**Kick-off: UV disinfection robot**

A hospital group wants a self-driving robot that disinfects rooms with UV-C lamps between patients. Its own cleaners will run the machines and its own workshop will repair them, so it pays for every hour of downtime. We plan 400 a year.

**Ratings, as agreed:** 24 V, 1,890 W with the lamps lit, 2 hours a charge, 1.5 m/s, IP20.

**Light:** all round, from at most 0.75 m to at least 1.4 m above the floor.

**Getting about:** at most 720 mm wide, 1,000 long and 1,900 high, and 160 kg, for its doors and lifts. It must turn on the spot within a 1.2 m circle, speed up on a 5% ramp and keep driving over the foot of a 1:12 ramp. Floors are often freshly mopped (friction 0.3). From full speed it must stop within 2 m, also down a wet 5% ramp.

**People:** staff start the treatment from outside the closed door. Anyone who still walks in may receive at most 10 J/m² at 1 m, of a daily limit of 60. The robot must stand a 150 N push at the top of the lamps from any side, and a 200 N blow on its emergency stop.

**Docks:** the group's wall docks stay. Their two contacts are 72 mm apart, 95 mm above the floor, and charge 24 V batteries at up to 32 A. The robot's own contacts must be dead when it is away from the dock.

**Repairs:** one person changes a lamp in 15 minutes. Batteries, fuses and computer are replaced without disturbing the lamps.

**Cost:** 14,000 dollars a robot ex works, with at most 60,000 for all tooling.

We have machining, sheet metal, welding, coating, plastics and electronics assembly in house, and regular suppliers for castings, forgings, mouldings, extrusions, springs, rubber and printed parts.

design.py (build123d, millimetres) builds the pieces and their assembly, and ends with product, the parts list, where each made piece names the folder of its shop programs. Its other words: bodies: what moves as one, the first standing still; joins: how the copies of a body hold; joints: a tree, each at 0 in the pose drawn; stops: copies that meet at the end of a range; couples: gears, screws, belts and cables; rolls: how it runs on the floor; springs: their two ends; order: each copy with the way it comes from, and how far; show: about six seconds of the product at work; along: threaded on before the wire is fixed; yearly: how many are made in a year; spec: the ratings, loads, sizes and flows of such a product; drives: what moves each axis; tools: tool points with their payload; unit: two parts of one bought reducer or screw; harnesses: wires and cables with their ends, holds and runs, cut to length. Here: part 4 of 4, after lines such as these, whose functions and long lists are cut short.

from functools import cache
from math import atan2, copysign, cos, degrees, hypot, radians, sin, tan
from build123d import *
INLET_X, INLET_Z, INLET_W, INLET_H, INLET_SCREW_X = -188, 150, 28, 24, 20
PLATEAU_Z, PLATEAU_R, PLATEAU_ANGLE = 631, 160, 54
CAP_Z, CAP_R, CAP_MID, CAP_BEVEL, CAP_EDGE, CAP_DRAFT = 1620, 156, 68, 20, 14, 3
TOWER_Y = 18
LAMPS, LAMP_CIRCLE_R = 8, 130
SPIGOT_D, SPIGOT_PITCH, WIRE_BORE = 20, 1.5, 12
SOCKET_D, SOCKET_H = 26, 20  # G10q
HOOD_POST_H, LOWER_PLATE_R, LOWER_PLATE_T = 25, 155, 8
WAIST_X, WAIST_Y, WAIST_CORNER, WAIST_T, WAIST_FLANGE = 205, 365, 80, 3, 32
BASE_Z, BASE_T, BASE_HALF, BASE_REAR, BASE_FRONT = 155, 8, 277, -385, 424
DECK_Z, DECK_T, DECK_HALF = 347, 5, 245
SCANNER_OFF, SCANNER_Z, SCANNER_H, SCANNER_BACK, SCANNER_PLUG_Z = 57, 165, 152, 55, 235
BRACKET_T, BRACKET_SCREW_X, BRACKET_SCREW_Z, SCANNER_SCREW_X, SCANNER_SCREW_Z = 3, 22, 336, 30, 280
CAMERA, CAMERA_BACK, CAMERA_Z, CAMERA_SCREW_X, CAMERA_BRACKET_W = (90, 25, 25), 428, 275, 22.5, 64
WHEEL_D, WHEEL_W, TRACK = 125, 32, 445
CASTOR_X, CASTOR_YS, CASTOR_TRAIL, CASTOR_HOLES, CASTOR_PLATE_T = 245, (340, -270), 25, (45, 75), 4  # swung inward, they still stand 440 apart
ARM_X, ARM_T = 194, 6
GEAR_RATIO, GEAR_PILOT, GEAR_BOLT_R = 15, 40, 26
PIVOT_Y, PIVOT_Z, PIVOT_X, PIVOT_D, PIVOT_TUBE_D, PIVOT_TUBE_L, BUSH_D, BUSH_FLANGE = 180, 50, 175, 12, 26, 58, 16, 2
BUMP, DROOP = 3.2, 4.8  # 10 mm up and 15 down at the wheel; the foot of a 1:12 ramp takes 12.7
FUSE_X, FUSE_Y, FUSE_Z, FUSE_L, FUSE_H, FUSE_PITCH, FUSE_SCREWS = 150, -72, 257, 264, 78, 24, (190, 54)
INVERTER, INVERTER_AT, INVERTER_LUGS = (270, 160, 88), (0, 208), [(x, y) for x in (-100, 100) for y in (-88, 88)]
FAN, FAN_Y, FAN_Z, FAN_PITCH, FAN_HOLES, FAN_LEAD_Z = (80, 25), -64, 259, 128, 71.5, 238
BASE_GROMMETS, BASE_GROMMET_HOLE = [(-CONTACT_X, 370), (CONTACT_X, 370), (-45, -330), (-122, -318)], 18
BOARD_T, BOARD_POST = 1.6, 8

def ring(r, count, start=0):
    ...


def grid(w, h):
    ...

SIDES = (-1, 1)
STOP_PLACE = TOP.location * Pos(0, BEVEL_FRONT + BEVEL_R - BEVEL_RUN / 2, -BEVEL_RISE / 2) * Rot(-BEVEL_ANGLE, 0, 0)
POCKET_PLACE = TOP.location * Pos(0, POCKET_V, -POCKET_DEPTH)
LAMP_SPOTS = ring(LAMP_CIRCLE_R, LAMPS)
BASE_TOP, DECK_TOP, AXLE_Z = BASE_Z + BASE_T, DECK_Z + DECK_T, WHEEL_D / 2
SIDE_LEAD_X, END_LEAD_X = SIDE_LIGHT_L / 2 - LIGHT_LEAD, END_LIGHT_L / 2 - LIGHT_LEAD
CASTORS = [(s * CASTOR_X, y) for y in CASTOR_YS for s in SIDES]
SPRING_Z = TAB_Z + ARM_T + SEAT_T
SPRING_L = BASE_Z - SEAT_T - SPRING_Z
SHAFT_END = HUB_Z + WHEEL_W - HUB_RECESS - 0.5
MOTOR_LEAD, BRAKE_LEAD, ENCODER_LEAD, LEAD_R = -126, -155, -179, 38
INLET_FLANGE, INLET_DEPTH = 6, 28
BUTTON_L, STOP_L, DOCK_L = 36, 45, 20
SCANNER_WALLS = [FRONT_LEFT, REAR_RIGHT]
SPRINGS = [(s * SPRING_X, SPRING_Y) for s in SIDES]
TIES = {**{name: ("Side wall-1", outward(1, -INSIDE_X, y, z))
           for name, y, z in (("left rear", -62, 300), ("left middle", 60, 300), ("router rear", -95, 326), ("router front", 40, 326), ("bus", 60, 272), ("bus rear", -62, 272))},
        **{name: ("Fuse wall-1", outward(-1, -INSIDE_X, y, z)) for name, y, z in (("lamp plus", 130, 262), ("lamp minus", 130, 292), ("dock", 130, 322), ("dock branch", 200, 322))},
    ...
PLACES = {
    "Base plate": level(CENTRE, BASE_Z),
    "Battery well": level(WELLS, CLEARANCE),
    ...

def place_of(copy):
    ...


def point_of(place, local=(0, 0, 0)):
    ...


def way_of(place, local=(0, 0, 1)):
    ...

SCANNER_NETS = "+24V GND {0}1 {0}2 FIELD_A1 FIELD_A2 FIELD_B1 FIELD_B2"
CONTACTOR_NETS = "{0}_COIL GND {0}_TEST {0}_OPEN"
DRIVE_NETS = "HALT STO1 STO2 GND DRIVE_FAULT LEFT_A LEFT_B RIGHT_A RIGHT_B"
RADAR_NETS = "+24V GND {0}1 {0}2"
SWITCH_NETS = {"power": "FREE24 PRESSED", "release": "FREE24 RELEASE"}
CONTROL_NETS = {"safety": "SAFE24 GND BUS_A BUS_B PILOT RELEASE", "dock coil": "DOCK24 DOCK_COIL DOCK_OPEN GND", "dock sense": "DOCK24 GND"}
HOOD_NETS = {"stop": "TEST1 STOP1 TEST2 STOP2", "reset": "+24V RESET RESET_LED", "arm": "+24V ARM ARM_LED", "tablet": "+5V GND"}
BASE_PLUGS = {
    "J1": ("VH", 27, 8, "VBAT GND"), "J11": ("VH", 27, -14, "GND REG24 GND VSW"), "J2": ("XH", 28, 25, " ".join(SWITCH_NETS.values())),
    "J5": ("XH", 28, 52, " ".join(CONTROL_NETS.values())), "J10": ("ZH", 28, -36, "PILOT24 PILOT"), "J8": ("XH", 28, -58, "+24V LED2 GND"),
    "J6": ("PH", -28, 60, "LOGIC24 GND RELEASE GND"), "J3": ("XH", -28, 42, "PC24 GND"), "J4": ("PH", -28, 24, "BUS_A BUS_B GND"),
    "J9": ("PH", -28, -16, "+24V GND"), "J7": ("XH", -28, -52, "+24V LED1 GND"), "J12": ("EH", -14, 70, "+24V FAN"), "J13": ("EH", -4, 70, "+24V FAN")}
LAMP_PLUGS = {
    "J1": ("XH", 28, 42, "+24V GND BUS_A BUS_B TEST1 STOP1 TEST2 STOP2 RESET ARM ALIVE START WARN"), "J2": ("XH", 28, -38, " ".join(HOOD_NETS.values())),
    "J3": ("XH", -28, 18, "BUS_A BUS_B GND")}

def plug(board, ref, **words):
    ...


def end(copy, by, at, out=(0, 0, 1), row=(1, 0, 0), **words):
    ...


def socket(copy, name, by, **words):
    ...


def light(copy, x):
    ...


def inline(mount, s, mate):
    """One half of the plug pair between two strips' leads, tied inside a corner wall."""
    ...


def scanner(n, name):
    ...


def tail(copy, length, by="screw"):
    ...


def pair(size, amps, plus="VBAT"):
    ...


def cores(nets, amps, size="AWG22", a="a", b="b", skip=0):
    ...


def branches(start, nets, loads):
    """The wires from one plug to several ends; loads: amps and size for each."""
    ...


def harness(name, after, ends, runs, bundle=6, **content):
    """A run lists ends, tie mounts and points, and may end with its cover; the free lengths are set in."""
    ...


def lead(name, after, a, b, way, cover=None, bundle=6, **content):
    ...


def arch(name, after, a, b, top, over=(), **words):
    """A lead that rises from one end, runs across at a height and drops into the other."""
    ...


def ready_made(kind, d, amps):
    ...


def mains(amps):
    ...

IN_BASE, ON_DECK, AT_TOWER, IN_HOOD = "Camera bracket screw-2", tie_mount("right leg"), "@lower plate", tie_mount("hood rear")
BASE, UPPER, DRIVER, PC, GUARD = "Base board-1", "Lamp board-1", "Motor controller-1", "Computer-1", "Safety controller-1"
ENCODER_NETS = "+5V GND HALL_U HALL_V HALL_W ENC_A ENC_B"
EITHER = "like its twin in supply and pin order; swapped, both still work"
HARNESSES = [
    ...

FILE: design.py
    # Drives
    *[one for n, s in ((1, -1), (2, 1)) for one in (
        arch(f"Motor {n}", IN_BASE, end(f"Motor stator-{n}", "lead", (0, LEAD_R, MOTOR_LEAD), (0, 1, 0), pitch=4), socket(DRIVER, f"motor {n}", "MR60"), 268 + 12 * s,
             wires=[[phase, f"a.{i + 1}", f"b.{i + 1}", f"AWG14 silicone {colour}", 13] for i, (phase, colour) in enumerate(zip("UVW", ("yellow", "green", "blue")))]),
        arch(f"Brake {n}", IN_BASE, end(f"Motor brake-{n}", "lead", (0, LEAD_R, BRAKE_LEAD), (0, 1, 0), pitch=2), socket(DRIVER, f"brake {n}", "Micro-Fit 2x1"), 260 + 8 * s,
             wires=pair("AWG22 silicone", 0.4, "BRAKE")),
        arch(f"Encoder {n}", IN_BASE, end(f"Motor encoder-{n}", "lead", (0, LEAD_R, ENCODER_LEAD), (0, 1, 0), pitch=1.3), socket(DRIVER, f"encoder {n}", "Micro-Fit 2x4"), 266,
             cover="braid", wires=cores(ENCODER_NETS, 0.05, "AWG26 flex")))],
    lead("Drive logic", IN_BASE, plug(BASE, "J6"), socket(DRIVER, "logic", "Micro-Fit 2x2"), [(-183, -88, 232), (-181, -45, 240)], wires=cores(BASE_PLUGS["J6"][3], 1, "AWG24")),
    # Safety
    harness("Control", IN_BASE,
            {"J2": plug(BASE, "J2"), "J5": plug(BASE, "J5"), "safety": socket(GUARD, "feed", "pluggable 3.81 6"), "dock coil": socket("Dock contactor-1", "coil", "JST XH 4"),
             "dock sense": socket("Dock diode-1", "sense", "JST XH 2"), "power": tail("Power button-1", BUTTON_L), "release": tail("Brake release-1", BUTTON_L)},
            [["J2", (-114, -125, 218), (-104, -70, 210), (-90, -38, 205), "control left"], ["J5", (-122, -90, 212), (-106, -58, 206), (-88, -36, 205), "control left"],
             ["control left", "control right", (95, -15, 196), (107, 50, 175), "safety branch", "braid"], ["safety branch", (107, 148, 190), (110, 160, 248), "safety"],
             ["safety branch", (113, 175, 180), "button branch", "sleeve"], ["button branch", (116, 262, 200), (122, 276, 240), "dock coil"],
             ["button branch", (118, 285, 186), "power"], ["button branch", (104, 280, 186), (100, 318, 186), "release"],
             ["button branch", (108, 268, 200), (100, 320, 212), (98, 358, 212), "dock sense"]], 7,
            wires=branches("J2", SWITCH_NETS, ((0.01, "AWG24"), (0.8, "AWG24"))) + branches("J5", CONTROL_NETS, ((1.8, "AWG22"), (0.2, "AWG24"), (0.2, "AWG24")))),
    lead("Front scanner", IN_BASE, socket(GUARD, "front", "pluggable 3.81 8"), scanner(1, "system"),
         [(119, 126, 254), (104, 112, 228), (96, 82, 206), "scanner right", "scanner left", (-92, 80, 202), (-101, 108, 184), "scanner floor", (-112, 230, 195), (-112, 300, 232)],
         "sleeve", 5, wires=cores(SCANNER_NETS.format("FRONT"), 0.25, "AWG24")),
    harness("Rear safety", IN_BASE, {"a": socket(GUARD, "rear", "pluggable 3.81 12"), "scanner": scanner(2, "system"), "coil": socket("Contactor-1", "coil", "JST XH 4")},
            [["a", (151, 82, 262), (138, 56, 240), (137, 32, 194), "rear trunk", "rear branch", "braid"], ["rear branch", (114, -195, 190), (108, -255, 222), "scanner", "sleeve"],
             ["rear branch", (134, -178, 198), (131, -194, 240), (130, -210, 254), "coil"]],
            wires=branches("a", {"scanner": SCANNER_NETS.format("REAR"), "coil": CONTACTOR_NETS.format("DRIVE")}, ((0.25, "AWG24"), (0.2, "AWG24")))),
    lead("Torque off", IN_BASE, socket(GUARD, "drive", "pluggable 3.81 9"), socket(DRIVER, "safety", "Micro-Fit 2x5"),
         [(119, 87, 254), (92, 76, 232), "torque right", "torque left", (-112, 74, 244)], "braid", 5, wires=cores(DRIVE_NETS, 0.02, "AWG24")),
    lead("Lamp coil", IN_BASE, socket(GUARD, "lamps", "pluggable 3.81 4"), socket("Contactor-2", "coil", "JST XH 4"), [(168, 178, 246), (142, 198, 254)],
         wires=cores(CONTACTOR_NETS.format("LAMP"), 0.2, "AWG24")),
    lead("Inverter remote", ON_DECK, socket(GUARD, "inverter", "pluggable 3.81 5", after=IN_BASE), socket("Inverter-1", "remote", "pluggable 3.81 4"),
         [(166, 152, DECK_Z), (156, 152, 455), (134, 150, 488)], "sleeve", wires=cores("INVERTER_ON GND AC_TEST AC_OFF", 0.02, "AWG24")),
    lead("Charger pilot", IN_BASE, end("Charging inlet-1", "lead", (0, -INLET_H / 2, -18), (0, -1, 0), pitch=2), plug(BASE, "J10"),
         [(-170, -398, 124), (-140, -382, 128), (-123, -340, 136), (*BASE_GROMMETS[3], BASE_Z), (-114, -285, 195), (-112, -220, 205)], "twisted", wires=cores(BASE_PLUGS["J10"][3], 0.01, "AWG26")),
    lead("Board link", ON_DECK, socket(GUARD, "link", "pluggable 3.81 13", after=IN_BASE), plug(UPPER, "J1"),
         [(163, 140, DECK_Z), (176, 128, 382), (208, 95, 368), "link front", "link rear", (214, -140, 385), (224, -182, 410)], "braid", 7, wires=cores(LAMP_PLUGS["J1"][3], 0.4, "AWG24")),
    harness("Radars", ON_DECK, {"a": socket(GUARD, "radars", "pluggable 3.81 8", after=IN_BASE), "right": socket("Radar-1", "out", "Micro-Fit 2x2"), "front": socket("Radar-2", "out", "Micro-Fit 2x2")},
            [["a", (172, 112, 280), (173, 139, DECK_Z), (166, 124, 420), (134, 70, 450), "radar leg", (160, -55, 456), (215, -85, 458), "right", "sleeve"],
             ["a", (174, 122, 280), (175, 147, DECK_Z), (188, 164, 380), (210, 192, 366), "radar right", (198, 285, 360), "nose right", (118, 378, 385), (70, 400, 445), (30, 403, 462), "front", "sleeve"]], 4,
            wires=branches("a", {"right": RADAR_NETS.format("RIGHT"), "front": RADAR_NETS.format("AROUND")}, ((0.1, "AWG24"), (0.3, "AWG24")))),
    lead("Left radar", ON_DECK, socket("Radar-2", "chain", "Micro-Fit 2x2"), socket("Radar-3", "out", "Micro-Fit 2x2"),
         [(-30, 403, 462), (-70, 400, 445), (-118, 378, 385), "nose left", (-214, 296, 360), "radar left", (-224, 170, 360), "radar middle", (-215, 40, 380), (-218, -10, 448), (-218, -45, 462)],
         "sleeve", 4, wires=cores(RADAR_NETS.format("LEFT"), 0.2, "AWG24")),
    lead("Rear radar", ON_DECK, socket("Radar-3", "chain", "Micro-Fit 2x2"), socket("Radar-4", "out", "Micro-Fit 2x2"),
         [(-218, -105, 462), (-216, -140, 435), (-213, -180, 368), "radar back", (-205, -310, 364), (-160, -362, 366), "radar rear", (-72, -370, 378), (-55, -372, 440), (-30, -372, 462)],
         "sleeve", 4, wires=cores(RADAR_NETS.format("ASTERN"), 0.1, "AWG24")),
    # It is tied into the hood on the bench. Its tail hangs out at the rear, and is plugged in plain view before the rear cover goes on.
    harness("Hood", IN_HOOD, {"J2": plug(UPPER, "J2", after="Hood screw-1"), "stop": tail("Stop switch-1", STOP_L), "reset": tail("Reset button-1", BUTTON_L),
                              "arm": tail("Arming button-1", BUTTON_L), "tablet": tail("Tablet socket-1", DOCK_L, "solder")},
            [["reset", (-118, 326, 482), (-95, 340, 510), "hood left"], ["hood left", "hood middle"], ["stop", (8, 372, 460), (28, 348, 498), "hood middle"],
             ["tablet", (10, 308, 492), (34, 338, 512), "hood middle"], ["arm", (146, 308, 486), (152, 288, 525), "hood right"],
             ["hood middle", (108, 322, 520), (135, 290, 532), "hood right", (225, 200, 520), "hood side", "hood rear", (212, -45, 524), (200, -120, 490), (222, -250, 430), "J2", "braid"]], 5,
            wires=branches("J2", HOOD_NETS, ((0.02, "AWG22"), (0.02, "AWG22"), (0.02, "AWG22"), (0.9, "AWG22")))),
    # Lights: each strip comes with its leads, and feeds the next
    lead("Left light", IN_BASE, plug(BASE, "J7", keyed=EITHER), light("Side light strip-1", -SIDE_LEAD_X), [(-176, -228, 214), (-174, -246, 204)], wires=cores(BASE_PLUGS["J7"][3], 0.3)),
    lead("Rear light", IN_BASE, plug(BASE, "J8", keyed=EITHER), light("End light strip-1", END_LEAD_X), [(-126, -250, 212)], wires=cores(BASE_PLUGS["J8"][3], 0.3)),
    *[lead(name, IN_BASE, light(strip_copy, x), inline(mount, s, f"{mate}.b"), [], wires=cores("+24V LED GND", 0.2))
      for name, mate, strip_copy, x, mount, s in (("Left light out", "Front light", "Side light strip-1", SIDE_LEAD_X, "front lights", -1),
                                                 ("Front light", "Left light out", "End light strip-2", -END_LEAD_X, "front lights", 1),
                                                 ("Rear light out", "Right light", "End light strip-1", -END_LEAD_X, "rear lights", 1),
                                                 ("Right light", "Rear light out", "Side light strip-2", SIDE_LEAD_X, "rear lights", -1))],
    # Computer and router
    lead("Computer feed", IN_BASE, plug(BASE, "J3"), socket(PC, "supply", "pluggable 3.81 2"), [(-190, -112, 275), "left rear", "left middle", (-165, 115, 306)], bundle=3,
         wires=cores(BASE_PLUGS["J3"][3], 1.3)),
    lead("Serial bus", IN_BASE, plug(BASE, "J4"), socket(PC, "bus", "pluggable 3.81 3"), [(-190, -130, 225), (-194, -92, 268), "bus rear", "bus", (-178, 118, 290)], "twisted", 3,
         wires=cores(BASE_PLUGS["J4"][3], 0.02, "AWG24")),
    lead("Drive data", IN_BASE, socket(DRIVER, "usb", "USB-C"), socket(PC, "drive", "USB-A"), [(-170, 85, 280), (-140, 130, 322), (-142, 172, 322)], cables=ready_made("USB cable", 3.5, 0.1)),
    lead("Camera data", IN_BASE, end("Depth camera-1", "USB-C", (-CAMERA[0] / 2, 0, 10), (-1, 0, 0), (0, 0, 1)), socket(PC, "camera", "USB-A"),
         [(-95, 415, 284), (-95, 383, 290), (-112, 325, 315), (-138, 272, 322)], cables=ready_made("USB cable", 3.5, 0.7)),
    lead("Upward camera data", IN_BASE, end("Depth camera-2", "USB-C", (-CAMERA[0] / 2, 0, 10), (-1, 0, 0), (0, 0, 1)), socket(PC, "upward", "USB-A"),
         [(-102, 430, 250), (-98, 408, 281), (-91, 383, 285), (-102, 320, 300), (-118, 255, 326)], cables=ready_made("USB cable", 3.5, 0.7)),
    lead("Front scanner data", IN_BASE, scanner(1, "usb"), socket(PC, "scanner 1", "USB-A"), [(-150, 304, 250), (-158, 288, 305), (-165, 250, 326)], cables=ready_made("USB cable", 3.5, 0.1)),
    lead("Rear scanner data", IN_BASE, scanner(2, "usb"), socket(PC, "scanner 2", "USB-A"),
         [(136, -264, 240), (112, -232, 240), (116, -190, 220), "data rear", "data front", (124, 35, 224), (95, 66, 248), "data right", "data left", (-100, 90, 268), (-114, 150, 308), (-122, 188, 326)],
         bundle=3.5, cables=ready_made("USB cable", 3.5, 0.1)),
    lead("Network", ON_DECK, socket(PC, "net", "RJ45", after=IN_BASE), socket("Router-1", "net", "RJ45"), [(-160, 151, DECK_TOP), (-161, 155, 421), (-164, 188, 454)], cables=ready_made("Cat6", 4, 0.1)),
    lead("Router feed", IN_BASE, plug(BASE, "J9"), socket("Router-1", "supply", "Micro-Fit 2x1", after=ON_DECK),
         [(-190, -170, 300), "router rear", "router front", (-178, 120, 326), (-170, 146, DECK_TOP), (-172, 170, 398), (-149, 215, 414), (-150, 245, 424)], bundle=3,
         wires=cores(BASE_PLUGS["J9"][3], 0.2, "AWG24")),
    # Lamp supply
    lead("Mains", ON_DECK, socket("Inverter-1", "ac", "pluggable 5.08 3"), socket("Lamp ballast-1", "in", "pluggable 5.08 3"),
         [(-120, 125, 496), "mains leg", (-175, -110, 400), "mains", (-183, -290, 390), (-170, -315, 462)], bundle=7, wires=mains(7)),
    *[arch(f"Mains loop {n}", ON_DECK, socket(f"Lamp ballast-{n}", "through", "pluggable 5.08 3"), socket(f"Lamp ballast-{n + 1}", "in", "pluggable 5.08 3"), 477, wires=mains(7 - 1.75 * n))
      for n in (1, 2, 3)],
    lead("Ballast bus", ON_DECK, plug(UPPER, "J3"), socket("Lamp ballast-4", "bus in", "pluggable 3.81 3"), [(172, -225, 440), (152, -215, 468)], "twisted", wires=cores(LAMP_PLUGS["J3"][3], 0.02, "AWG24")),
    *[arch(f"Bus loop {n}", ON_DECK, socket(f"Lamp ballast-{n + 1}", "bus through", "pluggable 3.81 3"), socket(f"Lamp ballast-{n}", "bus in", "pluggable 3.81 3"), 468,
           cover="twisted", wires=cores(LAMP_PLUGS["J3"][3], 0.02, "AWG24")) for n in (1, 2, 3)],
    lead("Earth bond", ON_DECK, end("Earth screw-1", "ring M4", (0, 0, 0), (-1, 2, 0), (0, 0, 1)), end("Inverter-1", "screw", (-125, -INVERTER[1] / 2, 40), (0, -1, 0)),
         [(-218, -62, 366), (-218, 40, 385), (-190, 105, 400), (-145, 113, 398)], wires=[["PE", "a.1", "b.1", "2.5 mm2 flex green-yellow"]]),
    lead("Tower earth", "Tower earth screw-1", end("Earth screw-2", "ring M4", (0, 0, 0), (0, 1, 0), (0, 0, 1)), end("Tower earth screw-1", "ring M4", (0, 0, 0), (1, 0, 0), (0, 0, 1)),
         [(185, -72, 378), "earth", (48, -68, 572)], bundle=4, wires=[["PE", "a.1", "b.1", "2.5 mm2 flex green-yellow"]]),
    *[lead(f"Fan {n}", IN_BASE, end(f"Fan-{n}", "lead", (-s * FAN[0] / 2, FAN_Z - FAN_LEAD_Z, 18), (-s, 0, 0), (0, 1, 0), pitch=2), plug(BASE, ref, keyed=EITHER),
           [(-WAIST_X, FAN_Y + 2 * s, FAN_LEAD_Z), (-180 + 4 * s, FAN_Y - 4 + 2 * s, FAN_LEAD_Z - 4)], wires=cores(BASE_PLUGS[ref][3], 0.13, "AWG24"))
      for n, s, ref in zip((1, 2), SIDES, ("J12", "J13"))],
]
# Lamp sockets, from the right one round by the front: ballast, its outlet, and the way round the frame
LAMP_WAYS = [(4, "a", [(128, -20, 535), (106, -100, 515)]), (4, "b", [(98, 95, 530), "right leg", (125, -90, 500)]), (3, "a", [(0, 122, 525), (12, 18, 500), (22, -90, 492)]),
             (1, "a", [(-98, 95, 530), "left leg", (-125, -90, 500)]), (1, "b", [(-128, -20, 535), (-106, -100, 515)]), (2, "a", []), (2, "b", []), (3, "b", [])]
HARNESSES += [lead(f"Lamp {i + 1}", AT_TOWER, end(f"Lamp socket-{i + 1}", "lead", (0, 0, -SOCKET_H), (0, 0, -1), pitch=2),
                   socket(f"Lamp ballast-{n}", f"lamp {outlet}", "pluggable 5.08 4", fitted_in_place=True), way, "white sleeve", 4,
                   wires=[[net, f"a.{k + 1}", f"b.{k + 1}", f"AWG20 PTFE 600 V {colour}", 2.1] for k, (net, colour) in enumerate(zip(("NEAR1", "NEAR2", "FAR1", "FAR2"), ("blue", "blue", "red", "red")))])
              for i, (n, outlet, way) in enumerate(LAMP_WAYS)]


# ======== The product

def made(folder, material, finish, **words):
    return {"folder": folder, "material": material, "finish": finish, **words}


def bought(name, finish, grams, **words):
    return {"bought": name, "finish": finish, "grams": grams, **words}


def thread(male, d, pitch, start, end, at=(0, 0)):
    return {"male": male, "d": d, "pitch": pitch, "from": [*at, start], "to": [*at, end]}


def every(*names):
    return [f"{name}-{i + 1}" for name in names for i in range(len(PLACES[name]))]


def share(i, of, *names):
    """The copies that belong to the i-th of several like sub-assemblies."""
    return [copy for name in names for n in [len(PLACES[name]) // of] for copy in every(name)[i * n:(i + 1) * n]]


def ties_on(*names):
    return [f"Tie mount-{i + 1}" for i, (host, _) in enumerate(TIES.values()) if host in every(*names)]


def joined(how, pieces, to):
    """Each of pieces with its own one of to, in turn."""
    return [[copy, to[i * len(to) // len(pieces)], how] for i, copy in enumerate(pieces)]


def put(pieces, way=(0, 0, 1), travel=250):
    return {"put": pieces, "from": list(way), "travel": travel}


def driven(pieces, travel=40, sign=1):
    """Steps for copies that come along their own axis, one step for each direction."""
    ways = {}
    for copy in pieces:
        ways.setdefault(tuple(way_of(place_of(copy), (0, 0, sign))), []).append(copy)
    return [put(some, way, travel) for way, some in ways.items()]


def tucked(pieces, travel, aside):
    """Steps for copies that are brought in from the side, under something, and then go along their axis."""
    ways = {}
    for copy in pieces:
        ways.setdefault((tuple(way_of(place_of(copy), (0, 0, travel))), *aside(*point_of(place_of(copy))[:2])), []).append(copy)
    return [{"put": some, "path": path} for path, some in ways.items()]


def off_waist(x, y):
    return [(copysign(150, x), 0, 0) if abs(x) > WAIST_X else (0, copysign(150, y), 0)]


def off_castor(x, y):
    return [(copysign(15, x * (abs(x) - CASTOR_X)), 0, 0), (0, 0, -150)]


def off_tower(x, y):
    return [(3 * x, 3 * (y - TOWER_Y), 0)]


def group(name, first, *steps):
    return {"group": name, "steps": [{"put": first}, *steps]}


STEEL, PLATE_ALLOY, SHEET_ALLOY = "mild steel S235", "aluminium 6061-T6", "aluminium 5052-H32"
BLACK, WHITE = "black paint", "#f1f0ec plastic"
GEARMOTOR = "brushless servo motor 24 V 250 W 3500 rpm, with planetary gearbox 15:1, spring-applied brake and encoder"
CASTOR = "swivel castor 125 x 32 with a short trail, plate holes 75 x 45, double ball race, 100 kg"
LAMP = "ozone-free amalgam UV-C lamp 254 nm 180 W, G10q"
STOP = "emergency stop switch 22 mm, 40 mm head, two NC contacts 24 V 3 A"
MAIN_CONTACTOR = "single-pole DC contactor 150 A, coil 24 V 5 W, with mirror contact, coil varistor and precharge resistor 100 ohm"

PANEL_THREAD = [thread(True, 22, 1, 0, -14)]
SCANNER_THREADS = [{"male": False, "d": 5, "pitch": 0.8, "from": [s * SCANNER_SCREW_X, -SCANNER_BACK, SCANNER_SCREW_Z - SCANNER_Z],
                    "to": [s * SCANNER_SCREW_X, 9 - SCANNER_BACK, SCANNER_SCREW_Z - SCANNER_Z]} for s in SIDES]
# The screws of the running gear and the mast have a locking patch (DIN 267-28).
PIECES = {
    "Base plate": made("base_plate", STEEL, BLACK),
    "Battery well": made("battery_well", STEEL, BLACK),
    "Side wall": made("side_wall", STEEL, BLACK),
    "Fuse wall": made("fuse_wall", STEEL, BLACK),
    "End wall": made("end_wall", STEEL, BLACK),
    "Corner wall": made("corner_wall", STEEL, BLACK),
    "Blank wall": made("blank_wall", STEEL, BLACK),
    "Button wall": made("button_wall", STEEL, BLACK),
    "Pivot cheek": made("pivot_cheek", STEEL, BLACK),
    "Contact plate": made("contact_plate", STEEL, BLACK),
    "Deck nut": {"bought": "CLINCH M6"},
    "Bracket nut": {"bought": "CLINCH M4"},
    "Converter nut": {"bought": "CLINCH M4"},
    "Carrier arm": made("carrier_arm", STEEL, BLACK),
    "Spring tab": made("spring_tab", STEEL, BLACK),
    "Pivot tube": made("pivot_tube", STEEL, BLACK),
    "Pivot bush": bought("flanged sintered bronze bush ISO 2795 12 x 16 x 16", "bronze", 13, material="sintered bronze"),
    "Pivot pin": made("pivot_pin", "steel C45", "zinc steel"),
    "Pivot clip": {"bought": "DIN6799 9"},
    "Spring seat": made("spring_seat", "acetal (POM)", "black plastic"),
    "Seat screw": {"bought": "ISO4762 M5x20"},
    "Drive spring": made("drive_spring", "spring steel", "blackened steel"),
    "Buffer": bought("rubber buffer 20 x 15 with M6 stud", "black rubber", 12, material="rubber", threads=[thread(True, 6, 1, 0, 8)]),
    "Gear case": bought(GEARMOTOR, "steel", 850, threads=[thread(False, 5, 0.8, 0, -12, spot) for spot in ring(GEAR_BOLT_R, 4, 45)]),
    "Output shaft": bought(GEARMOTOR, "steel", 560, threads=[thread(False, 6, 1, SHAFT_END, SHAFT_END - 16)]),
    "Output bearing": bought(GEARMOTOR, "steel", 39),
    "Shaft seal": bought(GEARMOTOR, "black rubber", 5),
    "Sun pinion": bought(GEARMOTOR, "steel", 20),
    "Motor stator": bought(GEARMOTOR, "black paint", 1050),
    "Motor rotor": bought(GEARMOTOR, "steel", 350),
    "Rotor bearing": bought(GEARMOTOR, "steel", 12),
    "Motor brake": bought(GEARMOTOR, "zinc steel", 420),
    "Motor encoder": bought(GEARMOTOR, "black plastic", 60),
    "Wheel hub": made("wheel_hub", PLATE_ALLOY, "aluminium"),
    "Wheel tread": made("wheel_tread", "TPU", "dark grey plastic"),
    "Wheel key": bought("parallel key DIN 6885 A 5 x 5 x 18", "steel", 3),
    "Wheel washer": bought("washer ISO 7094 M6", "zinc steel", 5),
    "Wheel lock washer": bought("wedge-locking washer pair DIN 25201 M6", "zinc steel", 1),
    "Wheel screw": {"bought": "ISO4762 M6x16"},
    "Gearmotor screw": {"bought": "ISO4762 M5x16"},
    "Castor plate": bought(CASTOR, "zinc steel", 400),
    "Castor fork": bought(CASTOR, "zinc steel", 450),
    "Castor wheel": bought(CASTOR, "dark grey plastic", 330),
    "Castor washer": bought("conical spring washer DIN 6796 M8", "zinc steel", 3),
    "Castor screw": {"bought": "ISO4762 M8x14"},
    "Contact block": made("contact_block", "phenolic laminate", "black plastic"),
    "Charge contact": made("charge_contact", "brass C360", "nickel"),
    "Contact nut": {"bought": "ISO4032 M6"},
    "Contact screw": {"bought": "ISO4762 M5x20"},
    "Charging inlet": bought("panel XT90 charging socket with two pilot pins and leads, 29 V 16 A", "black plastic", 40,
                             threads=[thread(False, 3, 0.5, 0, -INLET_FLANGE, (s * INLET_SCREW_X, 0)) for s in SIDES]),
    "Inlet screw": {"bought": "ISO7380 M3x10", "finish": "stainless steel"},
    "Inlet diode": bought("ideal diode module 60 V 30 A", "black plastic", 35),
    "Dock diode": bought("ideal diode module 60 V 50 A, with a sense outlet from its input, fused at 1 A", "black plastic", 45),
    "Converter": bought("potted buck-boost DC-DC converter, 18 to 36 V in, 24 V 6 A out, common minus, with leads", "aluminium", 280),
    "Converter screw": {"bought": "ISO4762 M4x10"},
    "Fuse bracket": made("fuse_bracket", SHEET_ALLOY, "aluminium"),
    "Fuse bank": bought("DC distribution block with 200 A plus and minus bars, partitions and a battery isolator with auxiliary contact: bolt-down MIDI fuses 4 x 40 A batteries, 125 A lamps, 30 A drives, 40 A dock; "
                        "blade fuses 20 A inlet, 7.5 A control", "dark grey plastic", 1300, threads=[thread(False, 4, 0.7, 0, 8, spot) for spot in grid(*FUSE_SCREWS)]),
    "Bank screw": {"bought": "ISO7380 M4x10", "finish": "stainless steel"},
    "Stud cap": bought("insulating rubber cap for an M6 terminal nut", "black rubber", 1, material="rubber"),
    "Fuse cover": made("fuse_cover", "PC V0", "clear"),
    "Fuse cover screw": {"bought": "ISO7380 M4x6", "finish": "stainless steel"},
    "Air filter": bought("air filter mat ISO 16890 coarse 60% in a deep frame with magnet strips, 288 x 96 x 44", "black plastic", 150),
    "Contactor": bought(MAIN_CONTACTOR, "dark grey plastic", 400),
    "Precharge resistor": bought(MAIN_CONTACTOR, "white ceramic", 10),
    "Dock contactor": bought("single-pole DC contactor 50 A, wide-range coil 18 to 36 V 3 W, with mirror contact", "dark grey plastic", 190),
    "Safety controller": bought("programmable safety controller 24 V 5 W, ISO 13849 PL d, with speed monitor for two encoders and RS-485", "#f0c419 plastic", 380),
    "Cable bridge": made("cable_bridge", SHEET_ALLOY, "aluminium"),
    "Bridge screw": {"bought": "ISO4762 M4x8"},
    "Motor controller": bought("two-channel brushless motor controller 24 V, 2 x 30 A peak, with logic supply, isolated USB, two-channel safe torque off, "
                               "brake outputs and a brake release input (18 to 32 V, brake current regulated) that works unpowered", "aluminium", 600),
    "Computer": bought("fanless industrial computer 24 V (9 to 36) 30 W", "dark grey paint", 1000),
    "Shelf screw": {"bought": "ISO4762 M4x10"},
    "Base board": made("base_board", "FR4", "green plastic"),
    "Lamp board": made("lamp_board", "FR4", "green plastic"),
    "Board post": bought("hexagon standoff M3 x 8, male-female", "brass", 2, material="brass C360", threads=[thread(True, 3, 0.5, 0, -6), thread(False, 3, 0.5, BOARD_POST, BOARD_POST - 6)]),
    "Board screw": {"bought": "ISO7380 M3x6", "finish": "stainless steel"},
    "Well pad": made("well_pad", "foam", "black rubber"),
    "Wall pad": made("wall_pad", "foam", "black rubber"),
    "Battery": bought("lithium NMC battery pack 24 V 50 Ah with protection board (BMS), isolated enable input, inner fuse and thermistor", "#27496d plastic", 9500),
    "Battery strap": made("battery_strap", STEEL, "zinc steel"),
    "Strap pad": made("strap_pad", "foam", "black rubber"),
    "Strap screw": {"bought": "ISO4762 M6x10"},
    "Power button": bought("momentary push-button switch 22 mm, 36 V 2 A", "#1f5fd0 plastic", 35, threads=PANEL_THREAD),
    "Brake release": bought("latching push-button switch 22 mm, 36 V 3 A", "black plastic", 30, threads=PANEL_THREAD),
    "Skirt": made("skirt", "ASA", WHITE),
    "Apron": made("apron", "ASA", WHITE),
    "Skirt spacer": made("skirt_spacer", "ABS", WHITE),
    "Skirt screw": {"bought": "ISO7380 M5x25", "finish": "stainless steel"},
    "Side light strip": bought("self-adhesive addressable RGB LED strip 24 V 5 W, with plug leads", "#9a6bff plastic", 18),
    "Side diffuser": made("side_diffuser", "PC", "#c9b2ff plastic"),
    "End light strip": bought("self-adhesive addressable RGB LED strip 24 V 2 W, with plug leads", "#9a6bff plastic", 8),
    "End diffuser": made("end_diffuser", "PC", "#c9b2ff plastic"),
    "Light bush": bought("push-in cable bush for a 16 hole", "black plastic", 1, material="PA6"),
    "Fan bush": bought("push-in cable bush for a 16 hole", "black plastic", 1, material="PA6"),
    "Scanner seal": made("scanner_seal", "foam", "black rubber"),
    "Scanner bracket": made("scanner_bracket", SHEET_ALLOY, BLACK),
    "Laser scanner": bought("safety laser scanner, 270 degrees, four switched field sets to 3 m, 24 V 6 W", "black plastic", 1200, threads=SCANNER_THREADS),
    "Scanner screw": {"bought": "ISO4762 M5x10"},
    "Upward bracket": made("upward_bracket", SHEET_ALLOY, BLACK),
    "Camera bracket": made("camera_bracket", SHEET_ALLOY, BLACK),
    "Depth camera": bought("USB stereo depth camera with gyro, view 87 x 58 degrees, 5 V 3 W", "dark grey paint", 75, threads=[thread(False, 3, 0.5, 0, 6, (s * CAMERA_SCREW_X, 0)) for s in SIDES]),
    "Camera screw": {"bought": "ISO4762 M3x8"},
    "Camera bracket screw": {"bought": "ISO4762 M4x12"},
    "Bracket screw": {"bought": "ISO4762 M4x8"},
    "Wall grommet": bought("rubber grommet for a 36 hole in 3 mm", "black rubber", 5, material="rubber"),
    "Blind grommet": bought("blind rubber grommet for a 36 hole in 3 mm", "black rubber", 9, material="rubber"),
    "Base grommet": bought("rubber grommet for an 18 hole in 8 mm", "black rubber", 2, material="rubber"),
    "Gland strip": made("gland_strip", "foam", "black rubber"),
    "Deck": made("deck", "structural steel S355", BLACK),
    "Frame nut": bought("self-clinching nut M8", "zinc steel", 4, threads=[thread(False, 8, 1.25, 5.5, -0.9)]),
    "Deck grommet": bought("rubber grommet for a 36 hole in 5 mm", "black rubber", 5, material="rubber"),
    "Deck screw": {"bought": "ISO4762 M6x12"},
    "Tie mount": bought("self-adhesive cable tie mount 20 x 20", "white plastic", 1, material="PA6"),
    "Ballast plate": made("ballast_plate", SHEET_ALLOY, "aluminium"),
    "Lamp ballast": bought("twin electronic lamp driver 230 V for two 180 W amalgam UV tubes, with lamp monitor on isolated RS-485", "aluminium", 1400),
    "Outlet cap": bought("rubber blanking cap for a 3-way 5.08 socket", "black rubber", 2, material="rubber"),
    "Inverter plate": made("inverter_plate", SHEET_ALLOY, "aluminium"),
    "Lid grommet": bought("rubber grommet for a 36 hole in 6 mm", "black rubber", 5, material="rubber"),
    "Inverter": bought("sine inverter 24 V to 230 V, 2000 VA, with remote enable, AC-off contact, 30 mA RCD, output fuse and thermal cut-out", "#2b5f9e paint", 4600),
    "Unit washer": bought("conical spring washer DIN 6796 M4", "zinc steel", 0.4),
    "Unit screw": {"bought": "ISO4762 M4x10"},
    "Lid screw": {"bought": "ISO4762 M4x10"},
    "Router": bought("Wi-Fi router 24 V 5 W", "light grey plastic", 140),
    "Router screw": {"bought": "ISO4762 M4x10"},
    "Earth screw": {"bought": "ISO4762 M4x6"},
    "Radar": bought("60 GHz safety radar for vehicles, senses people moving or at rest to 9 m over 140 x 60 degrees, ISO 13849 PL d, two cascading outputs, 24 V 2 W", "#f0c419 plastic", 95),
    "Radar screw": {"bought": "ISO4762 M4x8"},
    "Fan": bought("fan 80 x 25, 24 V 3 W", "black plastic", 85),
    "Fan guard": bought("steel finger guard 80 x 80", "chrome", 15),
    "Fan screw": {"bought": "ISO4762 M4x30"},
    "Frame leg": made("frame_leg", STEEL, BLACK),
    "Frame web": made("frame_web", STEEL, BLACK),
    "Mast pad": made("mast_pad", STEEL, BLACK),
    "Frame screw": {"bought": "ISO4762 M8x16"},
    "Lower lamp plate": made("lower_lamp_plate", PLATE_ALLOY, "aluminium", threads=[thread(False, SPIGOT_D, SPIGOT_PITCH, LOWER_PLATE_T, 0, spot) for spot in LAMP_SPOTS]),
    "Mast foot": made("mast_foot", PLATE_ALLOY, "aluminium"),
    "Mast": made("mast", PLATE_ALLOY, "aluminium"),
    "Mast head": made("mast_head", PLATE_ALLOY, "aluminium"),
    "Mast dowel": {"bought": "ISO2338 6x24"},
    "Mast washer": {"bought": "ISO7089 M8"},
    "Mast screw": {"bought": "ISO4762 M8x30"},
    "Tower earth screw": {"bought": "ISO4762 M4x16"},
    "Reflector": made("reflector", "aluminium 1050-H14", "chrome"),
    "Reflector screw": {"bought": "ISO7380 M3x8", "finish": "stainless steel"},
    "Lower holder": made("lower_holder", PLATE_ALLOY, "aluminium", threads=[thread(True, SPIGOT_D, SPIGOT_PITCH, -2.5, -LOWER_PLATE_T)]),
    "Lamp socket": bought("ceramic four-pin socket G10q, 600 V 4 A, with leads", "white ceramic", 22, material="ceramic"),
    "Socket screw": {"bought": "ISO4026 M4x6"},
    "Sleeve liner": made("sleeve_liner", "PTFE", "white plastic"),
    "Lamp foot": bought(LAMP, "white ceramic", 35, material="ceramic"),
    "Lamp tube": bought(LAMP, "clear", 135, material="glass"),
    "Lamp head": bought(LAMP, "white ceramic", 22, material="ceramic"),
    "Lamp spacer": bought(LAMP, "white ceramic", 4, material="ceramic"),
    "Quartz sleeve": bought("fused quartz tube 30 x 1.5, 1020 long, ends fire-polished", "clear", 302, material="glass"),
    "Sleeve ring": made("sleeve_ring", "silicone", "white plastic"),
    "Upper lamp plate": made("upper_lamp_plate", PLATE_ALLOY, "aluminium"),
    "Head screw": {"bought": "ISO4762 M6x16"},
    "Cap": made("cap", "ASA", WHITE),
    "Cap block": made("cap_block", "ABS", WHITE),
    "Cap insert": {"bought": "INSERT M4x8"},
    "Cap screw": {"bought": "ISO7380 M4x12", "finish": "stainless steel"},
    "Hood post": bought("hexagon standoff M4 x 25, male-female", "zinc steel", 8, threads=[thread(True, 4, 0.7, 0, -8), thread(False, 4, 0.7, HOOD_POST_H, HOOD_POST_H - 8)]),
    "Plateau ring": made("plateau_ring", "ASA", WHITE),
    "Hood": made("hood", "ASA", WHITE),
    "Collar": made("collar", "ASA", WHITE),
    "Left lap strip": made("left_lap_strip", "ASA", WHITE),
    "Right lap strip": made("right_lap_strip", "ASA", WHITE),
    "Drip gasket": made("drip_gasket", "rubber EPDM", "black rubber"),
    "Hood screw": {"bought": "ISO7380 M4x14", "finish": "stainless steel"},
    "Hood block": made("hood_block", "ABS", WHITE),
    "Camera bezel": made("camera_bezel", "PA12", "black plastic"),
    "Stop switch": bought(STOP, "#f0c419 plastic", 50, threads=PANEL_THREAD),
    "Stop head": bought(STOP, "#b3201b plastic", 15),
    "Reset button": bought("green lit push-button switch 22 mm, 24 V", "#1e6b3c plastic", 30, threads=PANEL_THREAD),
    "Arming button": bought("ring-lit push-button switch 22 mm, 24 V", "stainless steel", 30, threads=PANEL_THREAD),
    "Tablet socket": bought("magnetic spring-pin charging socket 22 mm, 5 V 1 A", "black plastic", 15, threads=PANEL_THREAD),
    "Panel nut": bought("panel nut M22 x 1", "nickel", 4, threads=[thread(False, 22, 1, 0, 3)]),
    "Hanger plate": made("hanger_plate", "stainless steel 430", "stainless steel"),
    "Tablet pad": made("tablet_pad", "foam", "black rubber"),
    "Tablet contact": bought("self-adhesive magnetic contact disc for the spring-pin socket, with flat lead and angled USB-C plug, 5 V 1 A", WHITE, 10),
    "Tablet": bought("8 inch tablet computer", WHITE, 300),
    "Tablet screen": bought("8 inch tablet computer", "#15171c plastic", 45),
    "Rear cover": made("rear_cover", "ASA", "#a9a7a4 plastic"),
    "Cover block": made("cover_block", "ABS", WHITE),
    "Air baffle": made("air_baffle", "foam", "black rubber"),
    "Cover peg": bought("half-length grooved pin ISO 8745 6 x 50", "steel", 11),
    "Cover angle": made("cover_angle", STEEL, "zinc steel"),
    "Angle nut": {"bought": "CLINCH M5"},
    "Angle screw": {"bought": "ISO7380 M4x6", "finish": "stainless steel"},
    "Cover screw": {"bought": "ISO7380 M5x10", "finish": "stainless steel"},
}

BELOW, FRONT, BACK = (0, 0, -1), (0, 1, 0), (0, -1, 0)
DRIVES = list(enumerate(zip(SIDES, ("left", "right"))))
CASTOR_NAMES = ["front left", "front right", "rear left", "rear right"]
MOTOR_FIXED = ("Gear case", "Output bearing", "Shaft seal", "Motor stator", "Rotor bearing", "Motor brake", "Motor encoder")
MOTOR_FAST = ("Motor rotor", "Sun pinion")
LAMP_PARTS = ("Lamp foot", "Lamp tube", "Lamp head", "Lamp spacer")

BODIES, JOINTS = {"chassis": ["Base plate-1"]}, []
for i, (s, side) in DRIVES:
    BODIES[f"{side} carrier"] = share(i, 2, "Carrier arm", "Spring tab", "Pivot tube", "Pivot bush", "Gearmotor screw", *MOTOR_FIXED) + share(i, 4, "Spring seat", "Seat screw")
    BODIES[f"{side} wheel"] = share(i, 2, "Output shaft", "Wheel hub", "Wheel tread", "Wheel key", "Wheel washer", "Wheel lock washer", "Wheel screw")
    BODIES[f"{side} rotor"] = share(i, 2, *MOTOR_FAST)
    JOINTS += [{"name": f"{side} suspension", "type": "hinge", "on": "chassis", "moves": f"{side} carrier", "at": [s * PIVOT_X, PIVOT_Y, PIVOT_Z],
                "axis": [-1, 0, 0], "range": [-DROOP, BUMP]},
               {"name": f"{side} wheel", "type": "hinge", "on": f"{side} carrier", "moves": f"{side} wheel", "at": [s * TRACK / 2, 0, AXLE_Z], "axis": [-1, 0, 0]},
               {"name": f"{side} rotor", "type": "hinge", "on": f"{side} carrier", "moves": f"{side} rotor", "at": [s * ARM_X / 2, 0, AXLE_Z], "axis": [-1, 0, 0]}]
for i, (name, (x, y)) in enumerate(zip(CASTOR_NAMES, CASTORS)):
    BODIES[f"{name} fork"], BODIES[f"{name} castor"] = share(i, 4, "Castor fork"), share(i, 4, "Castor wheel")
    JOINTS += [{"name": f"{name} swivel", "type": "hinge", "on": "chassis", "moves": f"{name} fork", "at": [x, y, BASE_Z - 16], "axis": [0, 0, 1]},
               {"name": f"{name} castor", "type": "hinge", "on": f"{name} fork", "moves": f"{name} castor", "at": [x, y - CASTOR_TRAIL, AXLE_Z], "axis": [-1, 0, 0]}]
BODIES["tablet"] = every("Hanger plate", "Tablet", "Tablet screen", "Tablet pad", "Tablet contact")
JOINTS.append({"name": "tablet", "type": "slide", "on": "chassis", "moves": "tablet", "at": point_of(POCKET_PLACE), "axis": way_of(POCKET_PLACE), "range": [0, 80], "loose": True})

JOINS = [
    *joined("weld", every("Battery well", "Side wall", "Fuse wall", "End wall", "Corner wall", "Blank wall", "Button wall", "Pivot cheek", "Contact plate"), ["Base plate-1"]),  # MAG
    *joined("weld", ["Side wall-1", "End wall-2", "Fuse wall-1", "End wall-1", "Side wall-1", "End wall-1", "Fuse wall-1", "End wall-2"], every("Corner wall", "Blank wall", "Button wall")),
    *joined("weld", every("Spring tab"), every("Carrier arm")), *joined("weld", every("Pivot tube"), every("Carrier arm")),
    *joined("weld", every("Frame leg", "Frame web"), ["Mast pad-1"]), *[[web, leg, "weld"] for web in every("Frame web") for leg in every("Frame leg")],
    *joined("weld", every("Mast foot", "Mast head"), ["Mast-1"]),  # TIG
    # The nuts are clinched: the sheet flows into a groove of their shank
    *joined("press", every("Bracket nut"), ["Corner wall-1", "Corner wall-2", "End wall-2"]),
    *joined("press", every("Deck nut")[:8], every("Side wall", "Fuse wall")), *joined("press", every("Deck nut")[8:], every("End wall")),
    *joined("press", every("Converter nut"), ["Blank wall-1"]), *joined("press", every("Frame nut"), ["Deck-1"]), *joined("press", every("Angle nut"), every("Cover angle")),
    *joined("press", every("Pivot bush"), every("Pivot tube")),  # over a sizing mandrel, which leaves their bores at H7
    *joined("press", every("Mast dowel"), ["Mast pad-1", "Mast head-1"]),
    *joined("press", every("Sleeve liner"), every("Lower holder")), *joined("press", every("Cover peg"), every("Cover block")),
    *joined("press", every("Quartz sleeve"), every("Sleeve ring")),
    *joined("press", every("Lamp foot"), every("Lamp socket")),  # the socket's contact springs grip the pins
    *joined("press", every("Light bush"), ["Side wall-1", "Side wall-1", "Fuse wall-1", "End wall-1", "End wall-1", "End wall-2"]), ["Outlet cap-1", "Lamp ballast-4", "press"],
    ["Fan bush-1", "Side wall-1", "press"], *joined("press", every("Stud cap"), ["Fuse bank-1"]),
    *joined("press", every("Cap insert"), every("Cap block")),  # knurled, and melted in
    *joined("overmould", every("Wheel tread"), every("Wheel hub")),
    *joined("glue", every("Well pad"), every("Battery well")), *joined("glue", every("Wall pad"), every("Battery well")),
    *joined("glue", every("Strap pad"), every("Battery strap")),
    *joined("glue", every("Skirt spacer")[:-2], ["Skirt-1"]), *joined("glue", every("Skirt spacer")[-2:], ["Apron-1"]),
    *joined("glue", every("Side light strip", "End light strip"), every("Side wall", "Fuse wall", "End wall")),
    *joined("glue", every("Side diffuser", "End diffuser"), every("Side wall", "Fuse wall", "End wall")),
    *joined("glue", every("Cap block"), ["Cap-1"]), *joined("glue", every("Hood block", "Camera bezel"), ["Hood-1"]),
    ["Drip gasket-1", "Plateau ring-1", "glue"], *joined("glue", every("Left lap strip", "Right lap strip"), ["Collar-1"]),
    *joined("glue", every("Cover block", "Air baffle"), ["Rear cover-1"]),
    *joined("glue", every("Tablet pad", "Tablet contact"), ["Tablet-1"]), *joined("glue", every("Tablet pad"), ["Hanger plate-1"]),
    *joined("glue", every("Tie mount"), [host for host, _ in TIES.values()]),
    *joined("glue", every("Gland strip"), ["Base plate-1"]), *joined("glue", every("Scanner seal"), every("Corner wall")), ["Air filter-1", "Side wall-1", "magnet"],
]

ORDER = [
    # The welded chassis
    {"put": ["Base plate-1"]}, put(every("Pivot cheek", "Contact plate"), BELOW), put(every("Battery well"), BELOW),
    put(every("Side wall", "Fuse wall", "End wall")), put(every("Corner wall", "Blank wall", "Button wall")), *tucked(every("Deck nut"), 15, off_waist), *driven(every("Bracket nut", "Converter nut"), 15),
    put(every("Base grommet"), BELOW, 120), *driven(every("Light bush", "Fan bush", "Scanner seal"), 20),
    # Running gear; for this the chassis lies on its back, so that the springs stand on their seats
    put(every("Buffer") + every("Spring seat")[2:], BELOW, 40), *driven(every("Seat screw")[2:]), put(every("Drive spring"), BELOW, 120)]
for i, (s, side) in DRIVES:
    own, out, inward = lambda *names: share(i, 2, *names), (s, 0, 0), (-s, 0, 0)
    ORDER += [
        group(f"{side} drive wheel", own("Wheel hub"), {"put": own("Wheel tread"), "in_place": "poured"}),
        group(f"{side} drive", own("Carrier arm"), put(own("Pivot tube"), inward, 80), put(own("Spring tab"), inward, 40), *driven(own("Pivot bush")),
              put(share(i, 4, "Spring seat"), travel=90), *driven(share(i, 4, "Seat screw")),
              put(own(*MOTOR_FIXED, *MOTOR_FAST, "Output shaft"), inward, 60), *driven(own("Gearmotor screw")), *driven(own("Wheel key"), 10),
              put([f"@{side} drive wheel"], out, 50), *driven(own("Wheel washer")), *driven(own("Wheel lock washer")), *driven(own("Wheel screw"))),
        put([f"@{side} drive"], BELOW, 150), put(own("Pivot pin"), out, 100), put(own("Pivot clip"), BELOW, 30)]
ORDER += [
    *[put(share(i, 4, "Castor plate", "Castor fork", "Castor wheel"), BELOW, 160) for i in range(4)],
    *tucked(every("Castor washer"), 15, off_castor), *tucked(every("Castor screw"), 15, off_castor),  # the fork is swung clear of the driver
    # Base electrics
    group("contacts", ["Contact block-1"], *driven(every("Charge contact")), *driven(every("Contact nut")[:2]), *driven(every("Contact nut")[2:])),
    put(["@contacts"], FRONT, 60), *driven(every("Contact screw")),
    group("fuses", ["Fuse bracket-1"], *driven(["Fuse bank-1"]), *driven(every("Bank screw"))), {"put": ["@fuses"], "path": [[-25, 0, 0], [0, 0, 250]]},
    *driven(every("Power button", "Brake release"), 50), *driven(every("Panel nut")[:2]), put(["Wall grommet-1"], FRONT, 20), put(["Blind grommet-1"], BACK, 20),
    *driven(["Converter-1"]), *driven(every("Converter screw")), *[put(share(i, 2, "Contactor", "Precharge resistor")) for i in range(2)],
    put(every("Dock contactor", "Safety controller", "Inlet diode", "Dock diode", "Motor controller", "Computer", "Cable bridge")), *driven(every("Shelf screw", "Bridge screw")),
    *driven(every("Board post")[:4]), put(["Base board-1"]), *driven(every("Board screw")[:4]),
    *driven(ties_on("Side wall", "Fuse wall", "End wall", "Corner wall", "Button wall", "Base plate", "Fuse bracket", "Cable bridge", "Contactor"), 12),
    put(every("Well pad", "Wall pad"), travel=320), *[put([copy], travel=320) for copy in every("Battery")],
    *[group(f"strap {n}", [f"Battery strap-{n}"], put([f"Strap pad-{n}"], BELOW, 120)) for n in (1, 2)], put(["@strap 1"]), put(["@strap 2"]),
    *driven(every("Strap screw")),
    # Skirt, lights and sensors
    group("skirt", ["Skirt-1"], put(every("Skirt spacer")[:-2], BELOW, 150), *driven(["Charging inlet-1"], 40, -1), *driven(every("Inlet screw"))), put(["@skirt"], BACK, 800),
    group("apron", ["Apron-1"], put(every("Skirt spacer")[-2:], BELOW, 150)), put(["@apron"], FRONT, 80), *driven(every("Skirt screw"), 200),
    *[put([copy], way_of(place_of(copy), FRONT), 120) for copy in every("Side light strip", "End light strip", "Side diffuser", "End diffuser")],
    *[step for i, wall in enumerate(SCANNER_WALLS) for step in (
        group(f"scanner {i + 1}", share(i, 2, "Scanner bracket"), put(share(i, 2, "Laser scanner"), way_of(wall, FRONT), 40), *driven(share(i, 2, "Scanner screw"))),
        put([f"@scanner {i + 1}"]))],
    *driven(every("Bracket screw")), *driven(every("Fan")), *driven(every("Fan guard")), *driven(every("Fan screw")),
    *[step for i, name, bracket in ((1, "upward camera", "Upward bracket-1"), (0, "camera", "Camera bracket-1")) for step in (
        group(name, [bracket], *driven(share(i, 2, "Depth camera")), *driven(share(i, 2, "Camera screw"), 20)), put([f"@{name}"], FRONT, 80))],
    *driven(every("Camera bracket screw")), *[put([copy]) for copy in every("Gland strip")],
    *driven(every("Stud cap")), *driven(every("Fuse cover", "Air filter"), 60), *driven(every("Fuse cover screw")),
    # Deck and lamp supply
    group("deck", ["Deck-1"], *driven(every("Frame nut")), put(every("Deck grommet"), travel=20)), put(["@deck"]), *driven(every("Deck screw")),
    *[group(f"angle {n}", [f"Cover angle-{n}"], *driven([f"Angle nut-{n}"], 15)) for n in (1, 2)], put(["@angle 1"]), put(["@angle 2"]), *driven(every("Angle screw")),
    put(every("Ballast plate", "Inverter plate", "Radar")), put(every("Lamp ballast", "Inverter", "Router", "Lid grommet")), put(["Outlet cap-1"]),
    *driven(every("Unit washer")), *driven(every("Unit screw", "Lid screw", "Router screw", "Radar screw", "Earth screw")),
    *driven(every("Board post")[4:]), put(["Lamp board-1"]), *driven(every("Board screw")[4:]), *driven(ties_on("Deck")),
    # Frame and mast
    group("frame", ["Mast pad-1"], put(every("Frame web"), BELOW), put(["Frame leg-1"], (-1, 0, 0)), put(["Frame leg-2"], (1, 0, 0)), *driven(every("Mast dowel")[:2])),
    put(["@frame"]), *driven(every("Frame screw")), *driven(ties_on("Frame web", "Frame leg")),
    group("lower plate", ["Lower lamp plate-1"], *driven(every("Lower holder", "Hood post")), *driven(every("Lamp socket")), *driven(every("Socket screw"), 20),
          *driven(every("Sleeve liner"))),
    put(["@lower plate"]),
    group("mast", ["Mast-1"], put(["Mast foot-1"], BELOW, 30), put(["Mast head-1"], travel=30), *driven(every("Mast dowel")[2:])), put(["@mast"]),
    *driven(every("Mast washer"), 1100), *driven(every("Mast screw"), 1100), *driven(every("Tower earth screw")),
    *[put([copy], travel=1100) for copy in every("Reflector")], *driven(every("Reflector screw"), 12),
    group("plateau", ["Plateau ring-1"], put(["Drip gasket-1"], BELOW, 20)), put(["@plateau"], travel=1100),
    # Upper plate, then each lamp and its sleeve by itself, down through its ring; then the cap
    group("upper plate", ["Upper lamp plate-1"], put(every("Sleeve ring"), travel=20)), put(["@upper plate"], travel=40), *driven(every("Head screw")),
    *[put(share(i, LAMPS, *names), travel=1050) for i in range(LAMPS) for names in (LAMP_PARTS, ["Quartz sleeve"])],
    group("cap", ["Cap-1"], put(every("Cap block"), BELOW, 90), *driven(every("Cap insert"))), put(["@cap"], travel=60),
    *tucked(every("Cap screw"), 200, off_tower),  # on a straight driver that stands between two sleeves, 34 from the mirror
    # The covers close round the finished tower, and come off it the same way
    group("hood", ["Hood-1"], put(every("Hood block"), BELOW, 200), put(["Camera bezel-1"], FRONT, 40), *driven(every("Stop switch", "Stop head"), 60),
          *driven(every("Reset button", "Arming button", "Tablet socket"), 50), *driven(every("Panel nut")[2:], 50), *driven(ties_on("Hood"))),
    {"put": ["@hood"], "path": [[0, 60, 0], [-9.2, 0, 0], [0, 420, 0]]},
    group("collar", ["Collar-1"], put(every("Left lap strip", "Right lap strip"), BELOW, 140)), put(["@collar"], BACK, 450), *tucked(every("Hood screw"), 40, off_tower),
    group("rear cover", ["Rear cover-1"], put(every("Cover block", "Air baffle"), BELOW, 200), *driven(every("Cover peg"))),
    {"put": ["@rear cover"], "path": [[0, -60, 0], [9.2, 0, 0], [0, -560, 0]]}, *driven(every("Cover screw")),
    group("tablet", every("Tablet", "Tablet screen"), put(["Tablet contact-1"], (1, 0, 0), 140), *driven(every("Tablet pad"), 20, -1),
          {"put": ["Hanger plate-1"], "path": [way_of(POCKET_PLACE, move) for move in ((0, 0, -10), (0, -140, 0))]}),
    put(["@tablet"], way_of(POCKET_PLACE), 40),
]

product = {
    "name": "UV-C disinfection robot",
    "yearly": 400,
    "pieces": PIECES,
    "bodies": BODIES,
    "joins": JOINS,
    "joints": JOINTS,
    "stops": [{"joint": f"{side} suspension", "at": at, "between": [f"Carrier arm-{i + 1}", buffer]}
              for i, (s, side) in DRIVES for at, buffer in zip((BUMP, -DROOP), share(i, 2, "Buffer"))],
    "springs": [{"copy": f"Drive spring-{i + 1}", "from": [f"{side} carrier", [*SPRINGS[i], SPRING_Z]], "to": ["chassis", [*SPRINGS[i], SPRING_Z + SPRING_L]]} for i, (s, side) in DRIVES],
    "couples": [{"follows": f"{side} rotor", "drive": f"{side} wheel", "ratio": GEAR_RATIO, "between": share(i, 2, "Sun pinion", "Output shaft"), "unit": True} for i, (s, side) in DRIVES],
    # 0.68 N m x 15 x 0.9 at the wheel, against 5.0 N m for speeding up on a 5% ramp; 230 rpm is 1.5 m/s
    "drives": [{"joint": f"{side} wheel", "by": share(i, 2, "Motor stator", "Motor rotor"), "rated": 9, "peak": 20, "speed": 1380, "brake": True} for i, (s, side) in DRIVES],
    "rolls": {"along": [0, 1, 0], "wheels": [[f"{side} wheel", f"Wheel tread-{i + 1}"] for i, (s, side) in DRIVES]
              + [[f"{name} castor", f"Castor wheel-{i + 1}"] for i, name in enumerate(CASTOR_NAMES)]},
    "tools": [{"on": "Mast-1", "at": [0, TOWER_Y, (PLATEAU_Z + CAP_Z) / 2], "payload_kg": 0}],  # the middle of the lamps; it carries no cargo
    "harnesses": HARNESSES,
    "order": ORDER,
    "show": [{"move": {"tablet": 80}, "seconds": 0.8}, {"light": True, "seconds": 1}, {"move": {"roll": 900}, "seconds": 2.2},
             {"move": {f"{name} swivel": 180 for name in CASTOR_NAMES}, "seconds": 0.8}, {"move": {"roll": 0}, "seconds": 2.2}],
    "spec": {"size": [700, 930, 1710], "grams": 151000, "volts": 24, "watts": 1890, "run_hours": 2, "ip": 20,
             "loads": [{"on": "Stop head-1", "newtons": 200, "way": way_of(STOP_PLACE, BELOW)},
                       *[{"on": "Upper lamp plate-1", "newtons": 150, "way": way} for way in ([0, 1, 0], [1, 0, 0])]]},
}
